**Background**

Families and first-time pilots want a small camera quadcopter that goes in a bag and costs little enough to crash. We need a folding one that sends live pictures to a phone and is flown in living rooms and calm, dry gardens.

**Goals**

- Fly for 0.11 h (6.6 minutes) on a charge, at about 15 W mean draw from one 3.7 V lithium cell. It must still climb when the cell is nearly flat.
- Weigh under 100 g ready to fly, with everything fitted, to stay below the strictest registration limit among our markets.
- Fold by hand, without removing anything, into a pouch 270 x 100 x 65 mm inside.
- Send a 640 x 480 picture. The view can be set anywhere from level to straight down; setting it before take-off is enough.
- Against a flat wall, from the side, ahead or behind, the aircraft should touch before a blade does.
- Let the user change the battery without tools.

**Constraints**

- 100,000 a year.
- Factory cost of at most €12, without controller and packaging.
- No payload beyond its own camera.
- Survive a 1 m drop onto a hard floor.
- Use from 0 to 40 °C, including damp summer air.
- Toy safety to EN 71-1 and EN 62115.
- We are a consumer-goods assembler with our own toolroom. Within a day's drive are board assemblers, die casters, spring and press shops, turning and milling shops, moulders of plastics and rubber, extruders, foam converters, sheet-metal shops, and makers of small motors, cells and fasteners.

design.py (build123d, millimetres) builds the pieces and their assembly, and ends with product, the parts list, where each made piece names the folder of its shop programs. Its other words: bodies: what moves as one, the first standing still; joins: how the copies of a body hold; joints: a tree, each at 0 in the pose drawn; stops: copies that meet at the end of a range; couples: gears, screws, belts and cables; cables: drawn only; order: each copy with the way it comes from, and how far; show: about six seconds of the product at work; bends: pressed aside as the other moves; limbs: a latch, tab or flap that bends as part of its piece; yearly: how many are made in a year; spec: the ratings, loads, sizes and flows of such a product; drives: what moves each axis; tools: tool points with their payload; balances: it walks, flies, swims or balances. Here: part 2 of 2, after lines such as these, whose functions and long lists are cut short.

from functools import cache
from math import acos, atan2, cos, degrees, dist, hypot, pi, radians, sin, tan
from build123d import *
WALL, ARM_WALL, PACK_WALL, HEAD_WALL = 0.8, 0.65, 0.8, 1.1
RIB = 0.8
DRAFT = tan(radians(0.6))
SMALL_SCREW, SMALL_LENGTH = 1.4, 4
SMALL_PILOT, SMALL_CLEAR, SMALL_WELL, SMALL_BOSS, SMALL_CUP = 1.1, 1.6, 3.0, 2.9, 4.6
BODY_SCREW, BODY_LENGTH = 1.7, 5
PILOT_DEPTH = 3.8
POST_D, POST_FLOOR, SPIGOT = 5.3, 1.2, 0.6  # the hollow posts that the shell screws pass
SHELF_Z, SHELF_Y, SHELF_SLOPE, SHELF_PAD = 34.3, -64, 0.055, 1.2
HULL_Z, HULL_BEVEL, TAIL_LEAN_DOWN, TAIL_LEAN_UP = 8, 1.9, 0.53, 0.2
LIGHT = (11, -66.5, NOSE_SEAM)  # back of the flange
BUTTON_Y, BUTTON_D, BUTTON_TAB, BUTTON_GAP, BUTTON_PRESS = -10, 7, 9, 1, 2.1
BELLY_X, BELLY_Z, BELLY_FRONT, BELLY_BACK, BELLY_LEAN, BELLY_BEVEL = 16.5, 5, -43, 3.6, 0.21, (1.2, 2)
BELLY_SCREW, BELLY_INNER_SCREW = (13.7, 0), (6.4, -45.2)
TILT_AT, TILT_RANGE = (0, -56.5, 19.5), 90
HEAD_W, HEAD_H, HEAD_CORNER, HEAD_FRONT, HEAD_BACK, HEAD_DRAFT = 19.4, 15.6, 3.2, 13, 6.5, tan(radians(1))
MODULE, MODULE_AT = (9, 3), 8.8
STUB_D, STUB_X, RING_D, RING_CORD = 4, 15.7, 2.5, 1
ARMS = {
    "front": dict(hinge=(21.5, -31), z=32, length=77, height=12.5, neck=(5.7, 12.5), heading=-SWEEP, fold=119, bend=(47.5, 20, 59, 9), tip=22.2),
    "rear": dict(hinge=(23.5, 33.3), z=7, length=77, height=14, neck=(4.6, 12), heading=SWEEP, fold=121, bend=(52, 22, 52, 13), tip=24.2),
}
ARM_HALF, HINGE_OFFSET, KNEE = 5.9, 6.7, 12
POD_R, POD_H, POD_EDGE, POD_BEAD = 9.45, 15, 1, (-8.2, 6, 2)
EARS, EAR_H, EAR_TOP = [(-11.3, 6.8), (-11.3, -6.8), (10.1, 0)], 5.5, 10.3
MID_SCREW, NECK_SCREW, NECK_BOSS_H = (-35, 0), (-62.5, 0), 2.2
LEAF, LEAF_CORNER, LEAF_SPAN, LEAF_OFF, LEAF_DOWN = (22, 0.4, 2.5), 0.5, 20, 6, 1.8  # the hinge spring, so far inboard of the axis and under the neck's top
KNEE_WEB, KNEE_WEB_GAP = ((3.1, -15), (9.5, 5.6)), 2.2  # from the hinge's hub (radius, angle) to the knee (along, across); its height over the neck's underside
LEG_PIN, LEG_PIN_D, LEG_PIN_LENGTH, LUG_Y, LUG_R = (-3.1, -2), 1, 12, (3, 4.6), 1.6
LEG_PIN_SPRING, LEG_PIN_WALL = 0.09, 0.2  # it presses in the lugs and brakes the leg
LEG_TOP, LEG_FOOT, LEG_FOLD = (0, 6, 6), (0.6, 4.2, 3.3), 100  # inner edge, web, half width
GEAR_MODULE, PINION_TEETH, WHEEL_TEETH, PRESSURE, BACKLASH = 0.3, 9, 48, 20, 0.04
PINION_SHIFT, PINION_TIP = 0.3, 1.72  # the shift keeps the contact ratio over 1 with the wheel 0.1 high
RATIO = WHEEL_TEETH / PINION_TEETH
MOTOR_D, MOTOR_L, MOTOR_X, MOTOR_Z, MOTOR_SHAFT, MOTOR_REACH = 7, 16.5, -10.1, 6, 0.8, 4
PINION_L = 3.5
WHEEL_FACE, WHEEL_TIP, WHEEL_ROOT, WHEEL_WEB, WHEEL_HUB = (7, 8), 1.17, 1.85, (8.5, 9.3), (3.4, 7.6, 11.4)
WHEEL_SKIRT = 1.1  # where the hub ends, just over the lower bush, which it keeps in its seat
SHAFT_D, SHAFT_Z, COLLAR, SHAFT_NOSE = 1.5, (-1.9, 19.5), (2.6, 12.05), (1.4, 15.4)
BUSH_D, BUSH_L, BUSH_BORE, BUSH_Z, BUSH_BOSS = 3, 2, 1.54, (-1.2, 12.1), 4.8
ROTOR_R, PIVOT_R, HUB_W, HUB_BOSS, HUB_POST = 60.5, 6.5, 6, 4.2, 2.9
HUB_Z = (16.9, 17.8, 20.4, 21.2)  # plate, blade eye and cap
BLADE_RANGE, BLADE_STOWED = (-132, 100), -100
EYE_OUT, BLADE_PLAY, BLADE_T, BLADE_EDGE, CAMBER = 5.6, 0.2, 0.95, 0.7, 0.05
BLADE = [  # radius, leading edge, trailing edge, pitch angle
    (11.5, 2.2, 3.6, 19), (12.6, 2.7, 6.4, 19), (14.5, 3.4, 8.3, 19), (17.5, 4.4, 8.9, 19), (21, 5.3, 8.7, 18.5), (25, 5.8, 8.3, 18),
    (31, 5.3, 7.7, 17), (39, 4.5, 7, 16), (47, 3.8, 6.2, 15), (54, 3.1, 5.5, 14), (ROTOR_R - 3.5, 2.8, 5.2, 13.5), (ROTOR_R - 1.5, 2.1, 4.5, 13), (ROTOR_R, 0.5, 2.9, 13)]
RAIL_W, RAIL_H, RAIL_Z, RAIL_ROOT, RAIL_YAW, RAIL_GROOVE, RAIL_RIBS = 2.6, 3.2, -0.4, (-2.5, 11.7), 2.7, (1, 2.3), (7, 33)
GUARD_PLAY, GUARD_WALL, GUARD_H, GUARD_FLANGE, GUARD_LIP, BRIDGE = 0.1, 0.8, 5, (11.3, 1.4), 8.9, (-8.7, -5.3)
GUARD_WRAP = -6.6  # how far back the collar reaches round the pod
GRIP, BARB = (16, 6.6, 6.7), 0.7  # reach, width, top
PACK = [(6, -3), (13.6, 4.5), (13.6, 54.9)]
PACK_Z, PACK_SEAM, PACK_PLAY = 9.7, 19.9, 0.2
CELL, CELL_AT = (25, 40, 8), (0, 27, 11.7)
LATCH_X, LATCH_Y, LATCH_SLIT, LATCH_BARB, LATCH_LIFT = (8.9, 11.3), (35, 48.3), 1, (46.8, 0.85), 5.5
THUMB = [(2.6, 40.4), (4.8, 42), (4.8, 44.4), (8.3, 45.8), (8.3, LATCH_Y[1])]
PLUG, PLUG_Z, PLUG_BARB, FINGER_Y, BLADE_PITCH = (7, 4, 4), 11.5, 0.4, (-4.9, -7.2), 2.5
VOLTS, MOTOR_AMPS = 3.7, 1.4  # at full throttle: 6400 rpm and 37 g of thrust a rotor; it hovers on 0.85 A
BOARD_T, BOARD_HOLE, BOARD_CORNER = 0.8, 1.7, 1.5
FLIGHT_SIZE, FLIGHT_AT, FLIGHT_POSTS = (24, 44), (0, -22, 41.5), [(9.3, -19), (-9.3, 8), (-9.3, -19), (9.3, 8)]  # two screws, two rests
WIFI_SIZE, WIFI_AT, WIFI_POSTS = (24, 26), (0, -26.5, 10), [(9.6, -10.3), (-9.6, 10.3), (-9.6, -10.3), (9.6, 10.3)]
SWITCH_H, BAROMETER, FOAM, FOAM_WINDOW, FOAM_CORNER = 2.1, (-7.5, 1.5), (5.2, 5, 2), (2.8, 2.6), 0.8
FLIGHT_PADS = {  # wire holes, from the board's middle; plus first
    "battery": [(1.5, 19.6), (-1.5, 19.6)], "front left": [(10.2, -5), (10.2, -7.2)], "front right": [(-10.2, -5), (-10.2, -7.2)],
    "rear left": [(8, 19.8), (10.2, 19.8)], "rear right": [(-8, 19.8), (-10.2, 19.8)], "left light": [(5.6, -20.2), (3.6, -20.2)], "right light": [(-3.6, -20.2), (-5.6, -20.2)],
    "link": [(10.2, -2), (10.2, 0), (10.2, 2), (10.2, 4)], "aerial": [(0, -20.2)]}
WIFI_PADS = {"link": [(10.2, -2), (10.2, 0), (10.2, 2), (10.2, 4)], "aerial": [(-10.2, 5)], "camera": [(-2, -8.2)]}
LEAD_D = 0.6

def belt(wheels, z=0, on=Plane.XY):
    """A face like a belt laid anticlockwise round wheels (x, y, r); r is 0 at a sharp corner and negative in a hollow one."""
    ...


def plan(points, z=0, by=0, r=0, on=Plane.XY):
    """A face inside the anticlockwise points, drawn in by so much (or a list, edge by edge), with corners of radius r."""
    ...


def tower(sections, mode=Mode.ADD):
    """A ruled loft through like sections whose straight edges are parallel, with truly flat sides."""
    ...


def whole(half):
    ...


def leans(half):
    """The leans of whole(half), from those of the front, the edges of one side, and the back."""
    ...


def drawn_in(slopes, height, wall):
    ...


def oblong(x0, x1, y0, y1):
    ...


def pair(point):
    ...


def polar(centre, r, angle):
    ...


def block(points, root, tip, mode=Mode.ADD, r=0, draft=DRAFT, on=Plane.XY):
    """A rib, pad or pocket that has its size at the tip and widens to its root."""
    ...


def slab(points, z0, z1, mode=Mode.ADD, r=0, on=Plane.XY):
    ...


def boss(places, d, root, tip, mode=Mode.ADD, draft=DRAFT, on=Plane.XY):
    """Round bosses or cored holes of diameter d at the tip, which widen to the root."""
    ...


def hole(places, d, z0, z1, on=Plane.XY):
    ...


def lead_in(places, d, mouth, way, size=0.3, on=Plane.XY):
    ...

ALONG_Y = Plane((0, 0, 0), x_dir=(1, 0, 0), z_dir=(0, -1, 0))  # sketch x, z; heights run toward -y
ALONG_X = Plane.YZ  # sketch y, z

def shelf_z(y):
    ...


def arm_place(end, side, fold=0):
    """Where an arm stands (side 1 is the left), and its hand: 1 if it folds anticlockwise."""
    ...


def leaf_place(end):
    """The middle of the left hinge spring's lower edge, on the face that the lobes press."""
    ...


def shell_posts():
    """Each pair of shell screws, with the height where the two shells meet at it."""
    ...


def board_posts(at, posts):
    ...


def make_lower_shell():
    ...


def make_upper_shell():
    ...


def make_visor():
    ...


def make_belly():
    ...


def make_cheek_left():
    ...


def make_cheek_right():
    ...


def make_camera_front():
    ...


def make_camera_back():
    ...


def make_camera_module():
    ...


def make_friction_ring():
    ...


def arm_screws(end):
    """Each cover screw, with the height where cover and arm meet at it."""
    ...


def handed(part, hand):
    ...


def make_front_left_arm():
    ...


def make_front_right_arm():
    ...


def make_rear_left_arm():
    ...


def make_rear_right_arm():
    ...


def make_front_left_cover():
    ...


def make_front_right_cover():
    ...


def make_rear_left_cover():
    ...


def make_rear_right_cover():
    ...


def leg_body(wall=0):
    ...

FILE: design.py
@cache
def make_leg():
    foot = -ARMS["front"]["z"]
    with BuildPart() as leg:
        add(leg_body())
        add(leg_body(ARM_WALL), mode=Mode.SUBTRACT)
        outline = [(LEG_FOOT[0], foot, 0), (10, foot, 0), (10, -0.02, 0), (LEG_PIN[0], LEG_PIN[1], -LEG_PIN[1] - 0.1), (LEG_TOP[0] - 1, -6.5, -1)]
        extrude(belt(outline, -10, ALONG_Y), amount=20, dir=(0, -1, 0), mode=Mode.INTERSECT)
        hole([LEG_PIN], LEG_PIN_D, -10, 10, ALONG_Y)
    return leg.part


def make_leg_pin():
    with BuildPart() as pin:
        Cylinder((LEG_PIN_D + LEG_PIN_SPRING) / 2, LEG_PIN_LENGTH, align=(Align.CENTER, Align.CENTER, Align.MIN))
        chamfer(pin.edges().filter_by(GeomType.CIRCLE), 0.1)
        hole([(0, 0)], LEG_PIN_D + LEG_PIN_SPRING - 2 * LEG_PIN_WALL, 0, LEG_PIN_LENGTH)
        slab(oblong(0, LEG_PIN_D, -0.05, 0.05), 0, LEG_PIN_LENGTH, Mode.SUBTRACT)
    return pin.part


def make_hinge_spring():
    # It lies bowed by 0.6 under a resting lobe and by 1 as one passes, and goes in with the arm half folded; it is drawn flat, as made
    with BuildPart() as leaf:
        with BuildSketch():
            RectangleRounded(LEAF[0], LEAF[2], LEAF_CORNER)
        extrude(amount=LEAF[1])
    return leaf.part


# ---- Guards
def guard_ring(z, r, lug):
    return belt([(0, 0, r), (*EARS[2], lug)], z)


def guard_rail(end, half, low, high, start, short):
    """A bar of one section: level, then turning up, then straight again."""
    (level, radius, rise, reach), slope = ARMS[end]["bend"], tan(radians(1.5))
    run, centre = level - RAIL_ROOT[0], Axis((level - RAIL_ROOT[0], 0, radius), (0, -1, 0))
    section = lambda x: plan(whole([(half + slope * (RAIL_H / 2 - z), z) for z in (low, high)]), x, on=ALONG_X)
    with BuildPart() as rail:
        extrude(section(start), amount=run - start, dir=(1, 0, 0))
        revolve(section(run), centre, rise)
        extrude(section(run).rotate(centre, rise), amount=reach - short, dir=(cos(radians(rise)), 0, sin(radians(rise))))
    return rail.part


def rail_place():
    return Location((*RAIL_ROOT, RAIL_Z), (0, 0, -RAIL_YAW))


@cache
def rail_grooves(end):
    with BuildPart() as grooves:
        add(guard_rail(end, RAIL_GROOVE[0] / 2, -0.3, RAIL_GROOVE[1], RAIL_RIBS[0], 1.5))
        slab(oblong(RAIL_RIBS[1] - RIB / 2, RAIL_RIBS[1] + RIB / 2, -2, 2), -1, 4, Mode.SUBTRACT)
    one = grooves.part.moved(rail_place())
    return [one, one.mirror(Plane.XZ)]


def guard_tip(end):
    """Where the rail's lower edge ends: x, y, z."""
    level, radius, rise, reach = ARMS[end]["bend"]
    across, up = cos(radians(rise)), sin(radians(rise))
    return tuple((rail_place() * Location((level - RAIL_ROOT[0] + radius * up + reach * across, 0, radius * (1 - across) + reach * up))).position)


@cache
def guard_arch(end):
    """The opening under the guard's cross bar."""
    x, y, z = guard_tip(end)
    inner, top = y - RAIL_W / 2 + 0.25, ARMS[end]["tip"] - RAIL_H
    with BuildPart() as arch:
        slab(whole([(inner + 0.1, z - 8), (inner, top - 1.6), (inner - 1.6, top)]), x - 3.1, x + 2, on=ALONG_X)
    return arch.part


@cache
def guard(end):
    (x, y, z), top = guard_tip(end), ARMS[end]["tip"]
    bore, lug = POD_R + GUARD_PLAY, SMALL_CUP / 2 + GUARD_PLAY
    nose = EARS[2][0] + lug
    with BuildPart() as loop:
        with BuildPart():
            outer = y + RAIL_W / 2 - 0.15
            slab(whole([(outer, z - 0.1), (outer - 0.1, top - 3), (outer - 3, top)]), x - 4, x + 1, on=ALONG_X)
            slab([(x - 2.9, z + 1), (x + 0.2, z - 0.05), (x + 0.1, top + 1), (x - 2.2, top + 1)], -15, 15, Mode.INTERSECT, on=ALONG_Y)
        rail = guard_rail(end, RAIL_W / 2, 0, RAIL_H, 0, 0).moved(rail_place())
        add([rail, rail.mirror(Plane.XZ)])
        with BuildPart():
            loft([guard_ring(z, bore + GUARD_WALL - DRAFT * z, lug + GUARD_WALL - DRAFT * z) for z in (-0.5, GUARD_H)], ruled=True)
            slab(oblong(-15, GUARD_WRAP, -15, 15), -1, GUARD_H, Mode.SUBTRACT)
            extrude(guard_ring(-GUARD_FLANGE[1], GUARD_FLANGE[0], lug + GUARD_WALL + 0.05), amount=GUARD_FLANGE[1] - 0.02, dir=(0, 0, 1))
            slab(oblong(-15, BRIDGE[0], -15, 15), -2, 1, Mode.SUBTRACT)
            for side in (1, -1):
                slab(oblong(RAIL_ROOT[0] + 0.3, 2.5, side * (bore - 1), side * (RAIL_ROOT[1] - 0.9)), -0.2, RAIL_Z + RAIL_H - 0.3)
            # Finger grip with its gusset
            slab([(nose, -0.5), (nose + GUARD_WALL + 0.1, -0.5), (nose + GUARD_WALL + 0.3, GRIP[2] - 1), (GRIP[0], GRIP[2] - 1), (GRIP[0], GRIP[2]), (nose, GRIP[2])], -GRIP[1] / 2, GRIP[1] / 2, on=ALONG_Y)
            slab([(nose + 1, GRIP[2] - 3.5), (GRIP[0] - 0.8, GRIP[2] - 0.9), (nose + 1, GRIP[2] - 0.9)], -0.5, 0.5, on=ALONG_Y)
            loft([guard_ring(z, bore + DRAFT * z, lug + DRAFT * z) for z in (-0.02, GRIP[2] + 1)], ruled=True, mode=Mode.SUBTRACT)
            with BuildPart(mode=Mode.SUBTRACT):
                extrude(guard_ring(-2, GUARD_LIP, lug + 0.1), amount=2.5, dir=(0, 0, 1))
                slab(oblong(-15, BRIDGE[1], -15, 15), -3, 1, Mode.SUBTRACT)
            # The barb that snaps over the pod's outer ear
            slab([(nose - BARB - 0.2, EAR_H + 0.05), (nose + 0.5, EAR_H + 0.05), (nose + 0.5, GRIP[2]), (nose, GRIP[2]), (nose - BARB - 0.2, EAR_H + 0.3)], -1, 1, on=ALONG_Y)
        add([*rail_grooves(end), guard_arch(end)], mode=Mode.SUBTRACT)
    return loop.part


def make_front_guard():
    return guard("front")


def make_rear_guard():
    return guard("rear")


# ---- Rotor drive. Motor and pinion lie along z, with the motor's face on z = 0
def make_motor():
    with BuildPart() as can:
        Cylinder(MOTOR_D / 2, MOTOR_L, align=(Align.CENTER, Align.CENTER, Align.MAX))
        chamfer(can.edges().filter_by(GeomType.CIRCLE), 0.3)
        hole([(0, 0)], MOTOR_SHAFT + 0.04, 1 - MOTOR_L, 0)
    return can.part


def make_motor_shaft():
    # The end under the pinion is knurled, and drawn plain
    with BuildPart() as shaft:
        boss([(0, 0)], MOTOR_SHAFT, 1.05 - MOTOR_L, MOTOR_REACH, draft=0)
    return shaft.part


def pinion_half_angle(r):
    """Half of a pinion tooth's angle at radius r."""
    pitch = GEAR_MODULE * PINION_TEETH / 2
    involute = lambda radius: tan(a := acos(min(pitch * cos(radians(PRESSURE)) / radius, 1))) - a
    return ((pi / 2 + 2 * PINION_SHIFT * tan(radians(PRESSURE))) * GEAR_MODULE - BACKLASH) / (2 * pitch) + involute(pitch) - involute(r)


@cache
def make_pinion():
    pitch = GEAR_MODULE * PINION_TEETH / 2
    root, base, tip = pitch - 1.2 * GEAR_MODULE, pitch * cos(radians(PRESSURE)), PINION_TIP
    radii = [base + (tip - base) * k / 4 for k in range(5)]
    with BuildPart() as pinion:
        with BuildSketch():
            with BuildLine():
                for k in range(PINION_TEETH):
                    mid, foot = 360 * k / PINION_TEETH, degrees(pinion_half_angle(base))
                    flanks = [[polar((0, 0), r, mid + way * degrees(pinion_half_angle(r))) for r in radii] for way in (-1, 1)]
                    for way, flank in zip((-1, 1), flanks):
                        Line(polar((0, 0), root, mid + way * foot), flank[0])
                        Spline(flank)
                    ThreePointArc(flanks[0][-1], polar((0, 0), tip, mid), flanks[1][-1])
                    ThreePointArc(*(polar((0, 0), root, mid + a) for a in (foot, 180 / PINION_TEETH, 360 / PINION_TEETH - foot)))
            make_face()
        extrude(amount=PINION_L)
        hole([(0, 0)], MOTOR_SHAFT - 0.03, 0, PINION_L)
    return pinion.part


def crown_tooth(r):
    """The section of a crown tooth at radius r: the rack that the pinion rolls on there."""
    rolling = r / RATIO
    slope = tan(acos(GEAR_MODULE * PINION_TEETH / 2 * cos(radians(PRESSURE)) / rolling))
    half = pi * r / WHEEL_TEETH - rolling * pinion_half_angle(rolling) - BACKLASH / 2
    return plan(whole([(half + (d - rolling) * slope, MOTOR_Z + d) for d in (WHEEL_TIP, WHEEL_ROOT)]), r, on=ALONG_X)


@cache
def make_crown_wheel():
    inner, outer = WHEEL_FACE
    with BuildPart() as wheel:
        boss([(0, 0)], 2 * outer + 0.1, MOTOR_Z + WHEEL_ROOT, WHEEL_WEB[1], draft=0)
        hole([(0, 0)], 2 * inner - 0.1, 0, WHEEL_WEB[0])
        boss([(0, 0)], *WHEEL_HUB, draft=0)
        boss([(0, 0)], WHEEL_HUB[0] - 0.15, WHEEL_HUB[1], WHEEL_SKIRT)
        tooth = Solid.make_loft([crown_tooth(r).outer_wire() for r in WHEEL_FACE], ruled=True)
        with PolarLocations(0, WHEEL_TEETH, 180 / WHEEL_TEETH):
            add(tooth)
        hole([polar((0, 0), 4.4, 60 * k) for k in range(6)], 3.4, 0, 12)
        hole([(0, 0)], SHAFT_D - 0.04, 0, 12)
        boss([(0, 0)], SHAFT_D + 0.03, WHEEL_SKIRT, WHEEL_HUB[1], Mode.SUBTRACT)
        lead_in([(0, 0)], SHAFT_D - 0.04, WHEEL_HUB[2], -1, 0.2)
    return wheel.part


def shaft_profile():
    # Knurls are rolled on under the crown wheel and under the hub; they are drawn plain
    r, nose, collar = SHAFT_D / 2, SHAFT_NOSE[0] / 2, COLLAR[0] / 2
    return [(0, SHAFT_Z[0]), (r - 0.2, SHAFT_Z[0]), (r, SHAFT_Z[0] + 0.3), (r, WHEEL_HUB[2]), (collar, WHEEL_HUB[2]), (collar, COLLAR[1]), (r, COLLAR[1]),
            (r, SHAFT_NOSE[1] - 0.1), (nose, SHAFT_NOSE[1]), (nose, SHAFT_Z[1] - 0.3), (nose - 0.2, SHAFT_Z[1]), (0, SHAFT_Z[1])]


@cache
def make_rotor_shaft():
    with BuildPart() as shaft:
        with BuildSketch(Plane.XZ):
            Polygon(*shaft_profile(), align=None)
        revolve(axis=Axis.Z)
    return shaft.part


@cache
def make_bush():
    with BuildPart() as bush:
        Cylinder(BUSH_D / 2, BUSH_L, align=(Align.CENTER, Align.CENTER, Align.MIN))
        chamfer(bush.edges().filter_by(GeomType.CIRCLE), 0.15)
        hole([(0, 0)], BUSH_BORE, 0, BUSH_L)
    return bush.part


# ---- Rotors
@cache
def make_hub():
    with BuildPart() as hub:
        with BuildSketch(Plane.XY.offset(HUB_Z[0])):
            SlotCenterToCenter(2 * PIVOT_R, HUB_W)
        extrude(amount=HUB_Z[1] - HUB_Z[0])
        boss([(0, 0)], HUB_BOSS, HUB_Z[0], SHAFT_NOSE[1], draft=0.05)
        boss([(0, 0)], HUB_BOSS - 0.6, HUB_Z[1], HUB_Z[2], draft=0.02)
        boss(pair((PIVOT_R, 0)), HUB_POST, HUB_Z[1], HUB_Z[2], draft=0)
        boss(pair((PIVOT_R, 0)), HUB_POST, HUB_Z[0], HUB_Z[0] - 1, draft=0.1)
        hole([(0, 0)], SHAFT_NOSE[0] - 0.04, SHAFT_NOSE[1], SHAFT_Z[1])
        lead_in([(0, 0)], SHAFT_NOSE[0] - 0.04, SHAFT_NOSE[1], 1, 0.2)
        hole(pair((PIVOT_R, 0)), SMALL_PILOT, HUB_Z[2] - PILOT_DEPTH, HUB_Z[2])
    return hub.part


@cache
def make_hub_cap():
    with BuildPart() as cap:
        with BuildSketch(Plane.XY.offset(HUB_Z[2])):
            SlotCenterToCenter(2 * PIVOT_R, HUB_W)
        extrude(amount=HUB_Z[3] - HUB_Z[2])
        chamfer(cap.faces().sort_by(Axis.Z)[-1].edges(), 0.3)
        boss([(0, 0)], HUB_BOSS + 1.2, HUB_Z[2], HUB_Z[2] - 0.8, draft=0)
        hole([(0, 0)], HUB_BOSS - 0.45, HUB_Z[2] - 1, HUB_Z[2])
        hole(pair((PIVOT_R, 0)), SMALL_CLEAR, HUB_Z[2], HUB_Z[3])
    return cap.part


def blade_line(row):
    """Leading edge, middle and trailing edge of a blade's section, from its pivot."""
    r, lead, trail, pitch = row
    z, slope = (HUB_Z[1] + HUB_Z[2]) / 2, tan(radians(pitch))
    return [Vector(r - PIVOT_R, y, z - y * slope + lift) for y, lift in ((-lead, -0.3), ((trail - lead) / 2, CAMBER * (lead + trail) - 0.3), (trail, -0.3))]


@cache
def blade():
    """The clockwise blade."""
    low, high, sections = HUB_Z[1] + 0.05, HUB_Z[2] - 0.05, []
    for row in BLADE:
        top, bottom = ([p + Vector(0, 0, way * t / 2) for p, t in zip(blade_line(row), (BLADE_EDGE, BLADE_T, BLADE_EDGE))] for way in (1, -1))
        sections.append(Face(Wire([Edge.make_three_point_arc(*top), Edge.make_line(top[2], bottom[2]), Edge.make_three_point_arc(*bottom[::-1]), Edge.make_line(bottom[0], top[0])])))
    with BuildPart() as one:
        loft(sections)
        with BuildPart():
            extrude(belt([(0, 0, EYE_OUT / 2), (9.5, 0, 0.8)], low), amount=high - low, dir=(0, 0, 1))
            hole([(0, 0)], HUB_POST + BLADE_PLAY, low, high)
    return one.part


def make_blade_a():
    return handed(blade(), 1)


def make_blade_b():
    return handed(blade(), -1)


# ---- Battery
def pack_section(z, wall):
    slopes = leans([DRAFT, DRAFT, DRAFT, TAIL_LEAN_DOWN])
    return plan(whole(PACK), z, drawn_in(slopes, max(PACK_SEAM - z, 0), wall), 1.4 - wall)


@cache
def make_battery_tray():
    floor, (root, end), (catch, barb) = PACK_Z + PACK_WALL, LATCH_Y, LATCH_BARB
    with BuildPart() as tray:
        tower([pack_section(z, 0) for z in (PACK_Z, PACK_SEAM)])
        tower([pack_section(z, PACK_WALL) for z in (floor, PACK_SEAM)], mode=Mode.SUBTRACT)
        for side in (1, -1):  # ledges under the cell, and the socket's seat
            for y in (11, root - 2):
                slab(oblong(side * 10.3, side * 13, y - RIB / 2, y + RIB / 2), floor - 0.2, CELL_AT[2])
        face = PACK[0][1] + PACK_WALL
        block(oblong(-PLUG[0] / 2 - PACK_WALL, PLUG[0] / 2 + PACK_WALL, face - 0.3, face + PLUG[1] + 0.1 + PACK_WALL), floor - 0.2, PLUG_Z + 2.5)
        slab(oblong(-PLUG[0] / 2, PLUG[0] / 2, face + 0.1, face + 0.1 + PLUG[1]), PLUG_Z, PLUG_Z + PLUG[2], Mode.SUBTRACT)
        block(oblong(-2.2, 2.2, face - 2, face + 0.5), PACK_SEAM, PLUG_Z + 0.6, Mode.SUBTRACT)
        slab(oblong(-10, 10, 7, root - 4), PACK_Z, floor, Mode.SUBTRACT, 2)
        # The latch: a tongue with a ribbed thumb pad and two barbs
        with BuildSketch(Plane.XY.offset(PACK_Z)):
            for grow, mode in ((LATCH_SLIT, Mode.ADD), (0, Mode.SUBTRACT)):
                add(plan(oblong(-LATCH_X[1] - grow, LATCH_X[1] + grow, root, end + grow)), mode=mode)
        extrude(amount=2.5, mode=Mode.SUBTRACT)
        slab(whole(THUMB), HULL_Z + 0.3, PACK_Z)
        for k in range(3):
            slab(oblong(-4.2, 4.2, 42.6 + 2 * k, 43.5 + 2 * k), HULL_Z - 0.2, HULL_Z + 0.3)
        for x in (LATCH_X[0], -LATCH_X[1]):
            slab([(catch - 2.6, PACK_Z), (catch - 0.6, PACK_Z - barb), (catch, PACK_Z - barb), (catch, PACK_Z)], x, x + LATCH_X[1] - LATCH_X[0], on=ALONG_X)
    return tray.part


@cache
def make_battery_lid():
    # The pack's wrap-round label covers the windows of lid and tray; it is left off
    with BuildPart() as lid:
        extrude(pack_section(PACK_SEAM, 0), amount=PACK_WALL, dir=(0, 0, 1))
        chamfer(lid.faces().sort_by(Axis.Z)[-1].edges(), 0.3)
        slab(oblong(-10, 10, 52.1, 52.1 + RIB), PACK_SEAM - 1, PACK_SEAM)  # tongues that find the tray
        for way in (1, -1):  # and the cell
            y = CELL_AT[1] + way * (CELL[1] / 2 + 0.3)
            slab(oblong(-6, 6, y, y + way * RIB), PACK_SEAM - 2, PACK_SEAM)
        slab(oblong(-2.1, 2.1, PACK[0][1] + 0.05, PACK[0][1] + 0.05 + RIB), PACK_SEAM - 2.9, PACK_SEAM)
        boss([(0, PACK[0][1] + PACK_WALL + PLUG[1] / 2)], 2, PACK_SEAM, PLUG_Z + PLUG[2] + 0.05)
        for y in (9, 29):
            slab(oblong(-9.5, 9.5, y, y + 16.5), PACK_SEAM, PACK_SEAM + PACK_WALL, Mode.SUBTRACT, 2)
    return lid.part


def make_cell():
    with BuildPart() as cell:
        Box(*CELL, align=(Align.CENTER, Align.CENTER, Align.MIN))
        fillet(cell.edges().filter_by(Axis.Y), 1)
    return cell.part


def connector_blades(length, play, mode):
    for x, _ in pair((BLADE_PITCH / 2, 0)):
        slab(oblong(x - 0.25 - play, x + 0.25 + play, 0, length), 1 - play, 3 + play, mode)


def make_battery_plug():
    with BuildPart() as plug:
        Box(*PLUG, align=(Align.CENTER, Align.MAX, Align.MIN))
        connector_blades(WALL + PACK_WALL + 3, 0, Mode.ADD)
    return plug.part


def make_battery_socket():
    with BuildPart() as socket:
        Box(*PLUG, align=(Align.CENTER, Align.MIN, Align.MIN))
        connector_blades(3.4, 0.02, Mode.SUBTRACT)
    return socket.part


# ---- Boards and small parts
def bare_board(size, posts):
    with BuildPart() as board:
        with BuildSketch():
            RectangleRounded(*size, BOARD_CORNER)
            with Locations(posts[:2]):
                Circle(BOARD_HOLE / 2, mode=Mode.SUBTRACT)
        extrude(amount=BOARD_T)
    return board.part


def make_flight_board():
    return bare_board(FLIGHT_SIZE, FLIGHT_POSTS)


def make_wifi_board():
    return bare_board(WIFI_SIZE, WIFI_POSTS)


def make_foam_pad():
    """Keeps draughts and light off the barometer."""
    with BuildPart() as pad:
        with BuildSketch():
            RectangleRounded(*FOAM[:2], FOAM_CORNER)
        extrude(amount=FOAM[2])
    return pad.part


def make_foam_collar():
    with BuildPart() as collar:
        add(make_foam_pad())
        Box(*FOAM_WINDOW, 2 * FOAM[2], mode=Mode.SUBTRACT)
    return collar.part


def make_light():
    with BuildPart() as light:
        boss([(0, 0)], 3.8, 0, 1, draft=0)
        boss([(0, 0)], 3, 1, 5.2, draft=0)
        fillet(light.faces().sort_by(Axis.Z)[-1].edges(), 1.45)
        for x, _ in pair((1.25, 0)):
            slab(oblong(x - 0.25, x + 0.25, -0.25, 0.25), -4, 0)
    return light.part


@cache
def tapping_screw(d, length):
    with BuildPart() as screw:
        with BuildSketch(Plane.XZ):
            Polygon((0, -length), (0.1 * d, -length), (d / 2, 0.8 * d - length), (d / 2, 0), (0.95 * d, 0), (0.95 * d, 0.45 * d), (0.68 * d, 0.8 * d), (0, 0.8 * d), align=None)
        revolve(axis=Axis.Z)
        with BuildSketch(Plane.XY.offset(0.25 * d)):
            for turn in (0, 90):
                Rectangle(d, 0.22 * d, rotation=turn)
        extrude(amount=d, mode=Mode.SUBTRACT)
    return screw.part


def make_small_screw():
    return tapping_screw(SMALL_SCREW, SMALL_LENGTH)


def make_body_screw():
    return tapping_screw(BODY_SCREW, BODY_LENGTH)


# ---- Places
CORNERS = {"front left": ("front", 1), "front right": ("front", -1), "rear left": ("rear", 1), "rear right": ("rear", -1)}
ROTOR_TURN = dict(zip(CORNERS, (89, 90, 86, 92)))
DOWN, OUTWARD, CAMERA = Rot(180, 0, 0), Rot(0, 90, 0), Location(TILT_AT)
AT = {name: arm_place(*corner)[0] for name, corner in CORNERS.items()}
HAND = {name: arm_place(*corner)[1] for name, corner in CORNERS.items()}
HUB_AT = {name: AT[name] * Rot(0, 0, ROTOR_TURN[name]) for name in CORNERS}
MOTOR_AT = {name: AT[name] * Pos(MOTOR_X, 0, MOTOR_Z) * OUTWARD * Rot(0, 0, 180) for name in CORNERS}
BLADE_AT = {name: [HUB_AT[name] * Rot(0, 0, turn) * Pos(PIVOT_R, 0, 0) for turn in (0, 180)] for name in CORNERS}
LEAF_AT = [Plane((side * x, y, z + LEAF[2] / 2), x_dir=(0, 1, 0), z_dir=(-side, 0, 0)).location for end, side in CORNERS.values() for x, y, z in [leaf_place(end)]]
FRONT = ["front left", "front right"]
SMALL_SCREWS = {
    **{f"{name} cover": [AT[name] * Pos(x, HAND[name] * y, z - ARM_WALL) * DOWN for (x, y), z in arm_screws(end)] for name, (end, _) in CORNERS.items()},
    **{f"{name} hub": [place * Pos(0, 0, HUB_Z[3]) for place in BLADE_AT[name]] for name in CORNERS},
    "belly": [Pos(x, y, HULL_Z - WALL) * DOWN for x, y in pair(BELLY_SCREW)],
    "shelf": [Pos(x, y, shelf_z(y) + SHELF_PAD) for x, y in pair(BELLY_INNER_SCREW)],
    "flight board": [Pos(x, y, FLIGHT_AT[2] + BOARD_T) for x, y in board_posts(FLIGHT_AT, FLIGHT_POSTS[:2])],
    "Wi-Fi board": [Pos(x, y, WIFI_AT[2] + BOARD_T) for x, y in board_posts(WIFI_AT, WIFI_POSTS[:2])],
}
PLUG_AT = (0, PACK[0][1] - 0.05 - WALL, PLUG_Z)
SOCKET_AT = (0, PACK[0][1] + PACK_WALL + 0.1, PLUG_Z)

if __name__ == "__main__":
    small_screw, body_screw, bush, shaft, wheel, pinion = make_small_screw(), make_body_screw(), make_bush(), make_rotor_shaft(), make_crown_wheel(), make_pinion()
    motor, motor_shaft, hub, hub_cap, blade_a, blade_b = make_motor(), make_motor_shaft(), make_hub(), make_hub_cap(), make_blade_a(), make_blade_b()
    front_guard, rear_guard, leg, leg_pin, light, ring = make_front_guard(), make_rear_guard(), make_leg(), make_leg_pin(), make_light(), make_friction_ring()
    leaf = make_hinge_spring()
    assembly = Compound(children=[
        Location() * make_lower_shell(),  # Lower shell-1
        Location() * make_upper_shell(),  # Upper shell-1
        Location() * make_belly(),  # Belly-1
        Location() * make_visor(),  # Visor-1
        Location() * make_cheek_left(),  # Left cheek-1
        Location() * make_cheek_right(),  # Right cheek-1
        CAMERA * make_camera_front(),  # Camera front-1
        CAMERA * make_camera_back(),  # Camera back-1
        CAMERA * make_camera_module(),  # Camera module-1
        *[CAMERA * Pos(x, 0, 0) * OUTWARD * ring for x, _ in pair((STUB_X - RING_CORD / 2, 0))],  # Friction ring
        AT["front left"] * make_front_left_arm(),  # Front left arm-1
        AT["front right"] * make_front_right_arm(),  # Front right arm-1
        AT["rear left"] * make_rear_left_arm(),  # Rear left arm-1
        AT["rear right"] * make_rear_right_arm(),  # Rear right arm-1
        AT["front left"] * make_front_left_cover(),  # Front left cover-1
        AT["front right"] * make_front_right_cover(),  # Front right cover-1
        AT["rear left"] * make_rear_left_cover(),  # Rear left cover-1
        AT["rear right"] * make_rear_right_cover(),  # Rear right cover-1
        *[place * leaf for place in LEAF_AT],  # Hinge spring
        *[AT[name] * leg for name in FRONT],  # Leg
        *[AT[name] * Pos(LEG_PIN[0], LEG_PIN_LENGTH / 2, LEG_PIN[1]) * Rot(90, 0, 0) * leg_pin for name in FRONT],  # Leg pin
        *[AT[name] * front_guard for name in FRONT],  # Front guard
        *[AT[name] * rear_guard for name in CORNERS if name not in FRONT],  # Rear guard
        *[place * motor for place in MOTOR_AT.values()],  # Motor
        *[place * motor_shaft for place in MOTOR_AT.values()],  # Motor shaft
        *[place * Pos(0, 0, MOTOR_REACH - PINION_L) * pinion for place in MOTOR_AT.values()],  # Pinion
        *[place * wheel for place in AT.values()],  # Crown wheel
        *[place * shaft for place in AT.values()],  # Rotor shaft
        *[place * Pos(0, 0, z) * bush for place in AT.values() for z in BUSH_Z],  # Bush
        *[place * hub for place in HUB_AT.values()],  # Hub
        *[place * hub_cap for place in HUB_AT.values()],  # Hub cap
        *[place * blade_a for name in CORNERS if HAND[name] > 0 for place in BLADE_AT[name]],  # Blade A
        *[place * blade_b for name in CORNERS if HAND[name] < 0 for place in BLADE_AT[name]],  # Blade B
        Location() * make_battery_tray(),  # Battery tray-1
        Location() * make_battery_lid(),  # Battery lid-1
        Location(CELL_AT) * make_cell(),  # Cell-1
        Location(SOCKET_AT) * make_battery_socket(),  # Battery socket-1
        Location(PLUG_AT) * make_battery_plug(),  # Battery plug-1
        Location(FLIGHT_AT) * make_flight_board(),  # Flight board-1
        Location(FLIGHT_AT) * Pos(*BAROMETER, BOARD_T) * make_foam_collar(),  # Foam collar-1
        Location(FLIGHT_AT) * Pos(*BAROMETER, BOARD_T + FOAM[2]) * make_foam_pad(),  # Foam pad-1
        Location(WIFI_AT) * make_wifi_board(),  # Wi-Fi board-1
        *[Pos(x, y, LIGHT[2]) * Rot(90, 0, 0) * light for x, y in pair(LIGHT)],  # Light
        *[place * small_screw for places in SMALL_SCREWS.values() for place in places],  # Small screw
        *[Pos(x, y, z - POST_FLOOR) * DOWN * body_screw for place, z in shell_posts() for x, y in pair(place)],  # Body screw
    ])

# ---- Product
GREY, BLACK, DARK = "#c4c6c9 plastic", "#262422 plastic", "#3a3634 plastic"
MOTOR = f"coreless DC motor {MOTOR_D} x {MOTOR_L}, {VOLTS} V, 50000 rpm, {MOTOR_AMPS} A, with leads and a knurled shaft end"
CONNECTOR = "two-pole blade battery connector, 2.5 pitch, 7 A"


def made(name, material, finish):
    return {name: {"folder": name.lower().replace(" ", "_").replace("-", ""), "material": material, "finish": finish}}


PIECES = {
    **{k: v for name in ("Lower shell", "Upper shell", "Belly", "Left cheek", "Right cheek", "Battery tray", "Battery lid") for k, v in made(name, "PP", GREY).items()},
    **made("Leg", "PA6", GREY),
    **{k: v for name in CORNERS for part in ("arm", "cover") for k, v in made(f"{name.capitalize()} {part}", "PA6", GREY).items()},
    **made("Visor", "PC", "#1c1b22 plastic"), **made("Camera front", "ABS", DARK), **made("Camera back", "ABS", DARK),
    **made("Front guard", "PP", GREY), **made("Rear guard", "PP", GREY), **made("Blade A", "PP", DARK), **made("Blade B", "PP", DARK),
    **made("Hub", "PA6", BLACK), **made("Hub cap", "PA6", BLACK), **made("Crown wheel", "acetal (POM)", "white plastic"), **made("Pinion", "PA6", "white plastic"),
    "Hinge spring": {"folder": "hinge_spring", "material": "stainless spring steel 301", "finish": "stainless steel", "flexible": True},
    **made("Rotor shaft", "stainless steel 304", "stainless steel"),
    **made("Flight board", "FR4", "green plastic"), **made("Wi-Fi board", "FR4", "green plastic"), **made("Foam collar", "foam", "black foam"), **made("Foam pad", "foam", "black foam"),
    "Bush": {"bought": f"oiled sintered bronze bush {SHAFT_D} x {BUSH_D} x {BUSH_L}", "material": "sintered bronze", "finish": "bronze"},
    "Motor": {"bought": MOTOR, "material": "steel", "finish": "nickel", "grams": 2.6},
    "Motor shaft": {"bought": MOTOR, "material": "steel", "finish": "steel", "grams": 0.08},
    "Cell": {"bought": "lithium polymer pouch cell 802540, 3.7 V 500 mAh 20C, with protection board and thermistor", "finish": "#3c3c40 plastic", "grams": 13},
    "Battery plug": {"bought": CONNECTOR + ", plug", "finish": "white plastic", "grams": 0.2},
    "Battery socket": {"bought": CONNECTOR + ", socket", "finish": "white plastic", "grams": 0.2},
    "Camera module": {"bought": "camera module 640 x 480, 2.8 V, with lens and 24-way flexible cable", "finish": "#35307a plastic", "grams": 0.6},
    "Light": {"bought": "LED 3", "finish": "blue plastic"},
    "Friction ring": {"bought": f"ORING {RING_D}x{RING_CORD}"},
    "Leg pin": {"bought": f"slotted spring pin ISO 8752, {LEG_PIN_D} x {LEG_PIN_LENGTH}", "material": "spring steel", "finish": "blackened steel"},
    "Small screw": {"bought": f"TAPPING {SMALL_SCREW}x{SMALL_LENGTH}", "finish": "blackened steel"},
    "Body screw": {"bought": f"TAPPING {BODY_SCREW}x{BODY_LENGTH}", "finish": "blackened steel"},
}


def screws(group):
    first = sum(len(SMALL_SCREWS[name]) for name in list(SMALL_SCREWS)[:list(SMALL_SCREWS).index(group)])
    return [f"Small screw-{first + k + 1}" for k in range(len(SMALL_SCREWS[group]))]


def point(place, x=0, y=0, z=0):
    return [round(v, 3) for v in (place * Pos(x, y, z)).position]


def way(place, x, y, z):
    return [round(a - b, 4) for a, b in zip((place * Pos(x, y, z)).position, place.position)]


def put(copies, come=None, travel=None):
    return {"put": copies if isinstance(copies, list) else [copies], **({"from": come, "travel": travel} if come else {})}


def cable(d, colour, stations):
    """stations: (body, point); the cable heads from each point's neighbour to the next."""
    points = [Vector(p) for _, p in stations]
    steps = [(b - a).normalized() for a, b in zip(points, points[1:])]
    ways = [steps[0], *((a + b).normalized() for a, b in zip(steps, steps[1:])), steps[-1]]
    return {"d": d, "finish": f"{colour} plastic", "through": [[body, [round(v, 2) for v in p], [round(v, 3) for v in w]] for (body, _), p, w in zip(stations, points, ways)]}


def pad(board, pads, name, k, height):
    return board[0] + pads[name][k][0], board[1] + pads[name][k][1], board[2] + height


UP, BELOW = [0, 0, 1], [0, 0, -1]
BODIES = {"frame": ["Lower shell-1"], "camera": ["Camera front-1", "Camera back-1", "Camera module-1", "Friction ring-1", "Friction ring-2"],
          "battery": ["Battery tray-1", "Battery lid-1", "Cell-1", "Battery socket-1"]}
# The camera's halves are solvent-cemented, the pack's lid is welded by ultrasound, and the foams are self-adhesive
JOINS = [["Camera front-1", "Camera back-1", "glue"], ["Battery lid-1", "Battery tray-1", "weld"], ["Foam collar-1", "Flight board-1", "glue"],
         ["Foam pad-1", "Foam collar-1", "glue"], ["Battery plug-1", "Lower shell-1", "snap"]]
JOINTS = [
    {"name": "camera tilt", "type": "hinge", "on": "frame", "moves": "camera", "at": TILT_AT, "axis": [1, 0, 0], "range": [0, TILT_RANGE], "holds_by": ["Friction ring-1", "Left cheek-1"]},
    {"name": "battery slide", "type": "slide", "on": "frame", "moves": "battery", "at": CELL_AT, "axis": [0, 1, 0], "range": [0, 60], "comes_out": True,
     "after": {"battery latch": LATCH_LIFT}, "holds_by": ["Battery tray-1", "Lower shell-1"]}]
STOPS = [{"joint": "camera tilt", "at": at, "between": ["Camera back-1", "Left cheek-1"]} for at in (0, TILT_RANGE)] + [{"joint": "battery slide", "at": 0, "between": ["Battery tray-1", "Lower shell-1"]}]
LIMBS = [{"name": "battery latch", "of": "Battery tray-1", "box": [[-LATCH_X[1] - 0.3, LATCH_Y[0], HULL_Z - 1], [LATCH_X[1] + 0.3, LATCH_Y[1] + 0.3, CELL_AT[2]]],
          "at": [0, LATCH_Y[0], PACK_Z + PACK_WALL / 2], "axis": [1, 0, 0], "range": [0, LATCH_LIFT]},
         # The range ends on the switch's button; the tab bends on through the switch's own 0.15 of travel, and bears 0.7 in all
         {"name": "power button", "of": "Upper shell-1", "box": [[-BUTTON_D / 2 - 0.3, BUTTON_Y - BUTTON_D / 2 - 0.3, FLIGHT_AT[2]], [BUTTON_D / 2 + 0.3, BUTTON_Y + BUTTON_TAB, 55]],
          "at": [0, BUTTON_Y + BUTTON_TAB, 52], "axis": [1, 0, 0], "range": [0, BUTTON_PRESS]}]
COUPLES, BENDS, DRIVES, ARM_STEPS, ROTOR_STEPS, CABLES = [], [], [], [], [], []

# To fold, the blades are laid along the arms and the legs are flipped up to let the rear guards pass. Folded, it settles 2 degrees forward onto its belly
STOWED = {f"{name} rotor": HAND[name] * ROTOR_TURN[name] % 360 for name in CORNERS}
TRAILING = {f"{name} blade 1": BLADE_STOWED for name in CORNERS if name not in FRONT}
LEGS_UP = {f"{name} leg": LEG_FOLD for name in FRONT}
FOLDED = {end: {f"{name} fold": a["fold"] for name in CORNERS if name.startswith(end)} for end, a in ARMS.items()}

for k, (name, (end, side)) in enumerate(CORNERS.items(), 1):
    a, at, hand, title = ARMS[end], AT[name], HAND[name], name.capitalize()
    arm, cover, guard_copy, hinge = f"{title} arm-1", f"{title} cover-1", f"{end.capitalize()} guard-{2 - k % 2}", (-a["length"], HINGE_OFFSET)
    bushes, blades = [f"Bush-{2 * k - 1}", f"Bush-{2 * k}"], [f"Blade {'A' if hand > 0 else 'B'}-{n + (0 if end == 'front' else 2)}" for n in (1, 2)]
    BODIES[f"{name} arm"] = [arm, cover, guard_copy, f"Motor-{k}", *bushes, *screws(f"{name} cover")]
    BODIES[f"{name} rotor"] = [f"Rotor shaft-{k}", f"Crown wheel-{k}", f"Hub-{k}", f"Hub cap-{k}", *screws(f"{name} hub")]
    BODIES[f"{name} armature"] = [f"Motor shaft-{k}", f"Pinion-{k}"]
    JOINS += [[bushes[0], cover, "press"], [bushes[1], arm, "press"], [f"Pinion-{k}", f"Motor shaft-{k}", "press"], [f"Crown wheel-{k}", f"Rotor shaft-{k}", "press"],
              [f"Hub-{k}", f"Rotor shaft-{k}", "press"], [guard_copy, cover, "snap"]]
    JOINTS += [
        {"name": f"{name} fold", "type": "hinge", "on": "frame", "moves": f"{name} arm", "at": point(at, hinge[0], hand * hinge[1], a["neck"][0]), "axis": [0, 0, hand], "range": [0, a["fold"]],
         "after": {**STOWED, **TRAILING, **(FOLDED["rear"] if end == "front" else LEGS_UP)}, "holds_by": [f"Hinge spring-{k}", arm]},
        {"name": f"{name} rotor", "type": "hinge", "on": f"{name} arm", "moves": f"{name} rotor", "at": point(at, z=MOTOR_Z), "axis": [0, 0, -hand]},
        {"name": f"{name} motor", "type": "hinge", "on": f"{name} arm", "moves": f"{name} armature", "at": point(MOTOR_AT[name]), "axis": way(at, -hand, 0, 0)}]
    STOPS += [{"joint": f"{name} fold", "at": angle, "between": [arm, "Lower shell-1"]} for angle in (0, a["fold"])]
    COUPLES.append({"follows": f"{name} motor", "drive": f"{name} rotor", "ratio": RATIO, "between": [f"Pinion-{k}", f"Crown wheel-{k}"]})
    DRIVES.append({"joint": f"{name} rotor", "by": [f"Motor-{k}", f"Motor shaft-{k}"], "rated": 0.0033, "peak": 0.0041, "speed": 36000})
    BENDS.append([f"Hinge spring-{k}", arm])
    for n, (copy, place) in enumerate(zip(blades, BLADE_AT[name]), 1):  # a blade swings freely at rest, and spinning pulls it straight
        BODIES[f"{name} blade {n}"] = [copy]
        JOINTS.append({"name": f"{name} blade {n}", "type": "hinge", "on": f"{name} rotor", "moves": f"{name} blade {n}", "at": point(place, z=HUB_Z[1]), "axis": [0, 0, hand],
                       "range": BLADE_RANGE, "holds_by": "load"})
    cover_steps = [put(cover), put(bushes[0], UP, 8)]
    if end == "front":
        BODIES[f"{name} arm"].append(f"Leg pin-{k}")
        BODIES[f"{name} leg"] = [f"Leg-{k}"]
        JOINS.append([f"Leg pin-{k}", cover, "press"])
        JOINTS.append({"name": f"{name} leg", "type": "hinge", "on": f"{name} arm", "moves": f"{name} leg", "at": point(at, LEG_PIN[0], 0, LEG_PIN[1]), "axis": way(at, 0, 1, 0),
                       "range": [0, LEG_FOLD], "lifted": True, "holds_by": [f"Leg-{k}", f"Leg pin-{k}"]})
        STOPS += [{"joint": f"{name} leg", "at": angle, "between": [f"Leg-{k}", cover]} for angle in (0, LEG_FOLD)]
        cover_steps += [put(f"Leg-{k}", BELOW, 8), put(f"Leg pin-{k}", way(at, 0, 1, 0), 16)]
    ARM_STEPS += [
        {"group": f"{name} wheel", "steps": [put(f"Rotor shaft-{k}"), put(f"Crown wheel-{k}", BELOW, 15)]},
        {"group": f"{name} motor", "steps": [put([f"Motor-{k}", f"Motor shaft-{k}"]), put(f"Pinion-{k}", way(at, 1, 0, 0), 6)]},
        {"group": f"{name} cover", "steps": cover_steps},
        {"group": f"{name} arm", "steps": [put(arm), put(bushes[1], BELOW, 16), put(f"@{name} wheel", BELOW, 22), put(f"@{name} motor", BELOW, 12), put(f"@{name} cover", BELOW, 10),
                                           put(screws(f"{name} cover"), BELOW, 12)]}]
    ROTOR_STEPS += [
        {"group": f"{name} propeller", "steps": [put(f"Hub-{k}"), put(blades, UP, 6), put(f"Hub cap-{k}", UP, 5), put(screws(f"{name} hub"), UP, 6)]},
        put(f"@{name} propeller", UP, 8), put(guard_copy, BELOW, 45)]
    for n, colour in enumerate(("red", "blue") if hand > 0 else ("white", "black")):  # motor leads
        lift, neck = 0.7 * n - 0.35, sum(a["neck"]) / 2 - 0.4
        under_web = a["neck"][0] + (ARM_WALL + KNEE_WEB_GAP) / 2 + lift
        inside = [(MOTOR_X - MOTOR_L, 2, MOTOR_Z + lift), (-30, 2.7, MOTOR_Z + 0.3 + lift), (MID_SCREW[0], 3.5, 7 + lift), (-50, 3.5, 8 + lift), (NECK_SCREW[0], 3.5, under_web + 0.4),
                  (hinge[0] + 9, hinge[1] - 2.4, under_web), (hinge[0] + 5.4, hinge[1] + 0.4, under_web),
                  *((*polar(hinge, 4.4, angle), neck + lift + rise) for angle, rise in ((48, -0.9), (90, -0.3), (130, 0.1))),
                  (*polar(hinge, 4.35, 166 - 8 * n), neck + 1.3 + lift / 2), (*polar(hinge, 4.4, 184 - 12 * n), a["neck"][1] + 0.2)]
        x, y, z = pad(FLIGHT_AT, FLIGHT_PADS, name, n, BOARD_T if end == "front" else 0)
        # A free loop in the fuselage pays out as the arm folds
        if end == "front":
            loop = [(15.8, -30.6, 47.8 + n), (12.5, -34, 48 + n), (8, -35.5, 48 + n), (4.8, y - 4, 48 + n), (7.6, y - 0.2, 47.8 + n), (abs(x), y, 45.3)]
        else:
            loop = [(15, 29 + n, 23.5), (9.5, 29 + n, 28), (5 + n, 25, 36), (4.5 + n, 16, 37), (6.5 + n, 8, 32), (abs(x), 1, 33), (abs(x), y, z - 3.5)]
        stations = [(side * px, py, pz) for px, py, pz in loop] + [(x, y, z)]
        CABLES.append(cable(LEAD_D, colour, [(f"{name} arm", point(at, px, hand * py, pz)) for px, py, pz in inside] + [("frame", p) for p in stations]))

# Supply rails
#   Cell, 3.7 V, 6 A at full throttle: two leads to the battery socket; from the plug, two 1.2 mm leads to J1 of the flight board.
#   Cell rail on the flight board: four motors of 1.4 A, each on a low-side transistor with a diode (Q1 to Q4, J2 to J5), by two leads through its arm.
#   Switched rail, 3.7 V, 0.4 A: the power button and its latch feed the regulator, the two lights (two leads each) and the Wi-Fi board (four leads).
#   3 V, 50 mA: processor, radio, motion sensor and barometer, all on the flight board. With it off, resistors hold the motor transistors shut.
#   Wi-Fi board: 3.3 V, 0.3 A for its chip; 2.8 V and 1.8 V for the camera, by the flexible cable. There are no brakes, encoders or fans.
for n, colour in enumerate(("red", "black")):
    x, y, z = pad(FLIGHT_AT, FLIGHT_PADS, "battery", n, 0)
    foot = (x * BLADE_PITCH / 3, PLUG_AT[1] - PLUG[1] / 2)
    CABLES.append(cable(1.2, colour, [("frame", p) for p in ((*foot, PLUG_Z + PLUG[2]), (*foot, 21), (x, y, z - 6), (x, y, z))]))
    CABLES.append(cable(1, colour, [("battery", (x, y, PLUG_Z + 3.3)) for y in (CELL_AT[1] - CELL[1] / 2, SOCKET_AT[1] + PLUG[1])]))
    for name, (lx, ly) in zip(("left light", "right light"), pair(LIGHT)):
        x, y, z = pad(FLIGHT_AT, FLIGHT_PADS, name, n, BOARD_T)
        lx += 1.25 - 2.5 * n
        CABLES.append(cable(LEAD_D, colour, [("frame", p) for p in ((lx, ly + 4, LIGHT[2]), (lx, ly + 8, LIGHT[2] + 0.6), (x, y - 6.5, 47), (x, y - 2, 47), (x, y, 44.2), (x, y, z))]))
for n, colour in enumerate(("red", "black", "yellow", "green")):
    top, low = pad(FLIGHT_AT, FLIGHT_PADS, "link", n, 0), pad(WIFI_AT, WIFI_PADS, "link", n, BOARD_T)
    CABLES.append(cable(LEAD_D, colour, [("frame", p) for p in (top, (*top[:2], 29), (*low[:2], 16), low)]))
# The two aerials are quarter-wave wires, open at their far ends
x, y, z = pad(FLIGHT_AT, FLIGHT_PADS, "aerial", 0, BOARD_T)
CABLES.append(cable(LEAD_D, "grey", [("frame", p) for p in ((x, y, z), (x, y, z + 1.5), (x, y - 3.5, z + 4.6), (x, y - 14, z + 3.5), (x, y - 26, z + 2))]))
x, y, z = pad(WIFI_AT, WIFI_PADS, "aerial", 0, BOARD_T)
CABLES.append(cable(LEAD_D, "grey", [("frame", p) for p in ((x, y, z), (x, y, z + 6), (x - 1, y - 6, z + 13), (x - 2, y - 20, z + 15))]))
# The camera's ribbon is 6 wide, and 12.5 at its end; it is given by its thickness
x, y, z = pad(WIFI_AT, WIFI_PADS, "camera", 0, BOARD_T + 1)
CABLES.append(cable(0.2, "#b9772a", [("camera", point(CAMERA, 0, py, pz)) for py, pz in ((MODULE[1] - MODULE_AT, 1.9), (0, 1.9), (HEAD_BACK + 0.3, 1.9))]
                    + [("frame", p) for p in ((0, -46, 25.5), (0, -42.5, 29), (0, -38.5, 27.5), (0, -38.5, 22.5), (x, -41.5, 16), (x, -40.5, z + 0.6), (x, y - 3.8, z))]))

product = {
    "name": "Folding camera quadcopter",
    "yearly": 100000,
    "balances": True,
    "pieces": PIECES,
    "bodies": BODIES,
    "joins": JOINS,
    "joints": JOINTS,
    "stops": STOPS,
    "couples": COUPLES,
    "limbs": LIMBS,
    "bends": BENDS,
    "drives": DRIVES,
    "tools": [{"on": "Camera module-1", "at": point(CAMERA, 0, -HEAD_FRONT), "payload_kg": 0}],
    "cables": CABLES,
    "order": [
        *ARM_STEPS,
        {"group": "camera", "steps": [put("Camera front-1"), put("Camera module-1", [0, 1, 0], 15), put("Camera back-1", [0, 1, 0], 10),
                                      put("Friction ring-1", [1, 0, 0], 4), put("Friction ring-2", [-1, 0, 0], 4), put("Left cheek-1", [1, 0, 0], 8), put("Right cheek-1", [-1, 0, 0], 8)]},
        {"group": "belly", "steps": [put("Belly-1"), put("Wi-Fi board-1", UP, 28), put(screws("Wi-Fi board"), UP, 28), put("@camera", [0, -BELLY_LEAN, 1], 25)]},
        {"group": "battery", "steps": [put("Battery tray-1"), put(["Battery socket-1", "Cell-1"], UP, 12), put("Battery lid-1", UP, 6)]},
        put("Lower shell-1"), put("@belly", [0, -0.2, -1], 35), put(screws("belly"), BELOW, 8), put(screws("shelf"), UP, 14),
        put("Battery plug-1", UP, 35), put("Visor-1", UP, 10), put(["Light-1", "Light-2"], UP, 10),
        put("Flight board-1", UP, 6), put(screws("flight board"), UP, 6), put("Foam collar-1", UP, 5), put("Foam pad-1", UP, 5),
        *(put(f"@{name} arm", UP, 12) for name in CORNERS), put([f"Hinge spring-{k + 1}" for k in range(len(CORNERS))], UP, 8),
        put("Upper shell-1", UP, 30), put([f"Body screw-{k + 1}" for k in range(2 * len(shell_posts()))], BELOW, 18),
        *ROTOR_STEPS,
        {"put": ["@battery"], "from": [0, 1, 0], "travel": 62},
    ],
    "show": [
        {"move": {"power button": BUTTON_PRESS}, "seconds": 0.2},
        {"move": {"power button": 0}, "light": True, "seconds": 0.2},
        {"move": {**{name: 1800 + angle for name, angle in STOWED.items()}, "camera tilt": 60}, "seconds": 2.6, "steady": True},
        {"move": {"camera tilt": 0, **TRAILING, **LEGS_UP}, "seconds": 0.7},
        {"move": FOLDED["rear"], "seconds": 1},
        {"move": {name: 0 for name in {**LEGS_UP, **TRAILING}}, "seconds": 0.5},
        {"move": FOLDED["front"], "seconds": 1},
    ],
    "spec": {"grams": 78, "size": [None, None, 55], "volts": VOLTS, "watts": 15, "run_hours": 0.11},
}
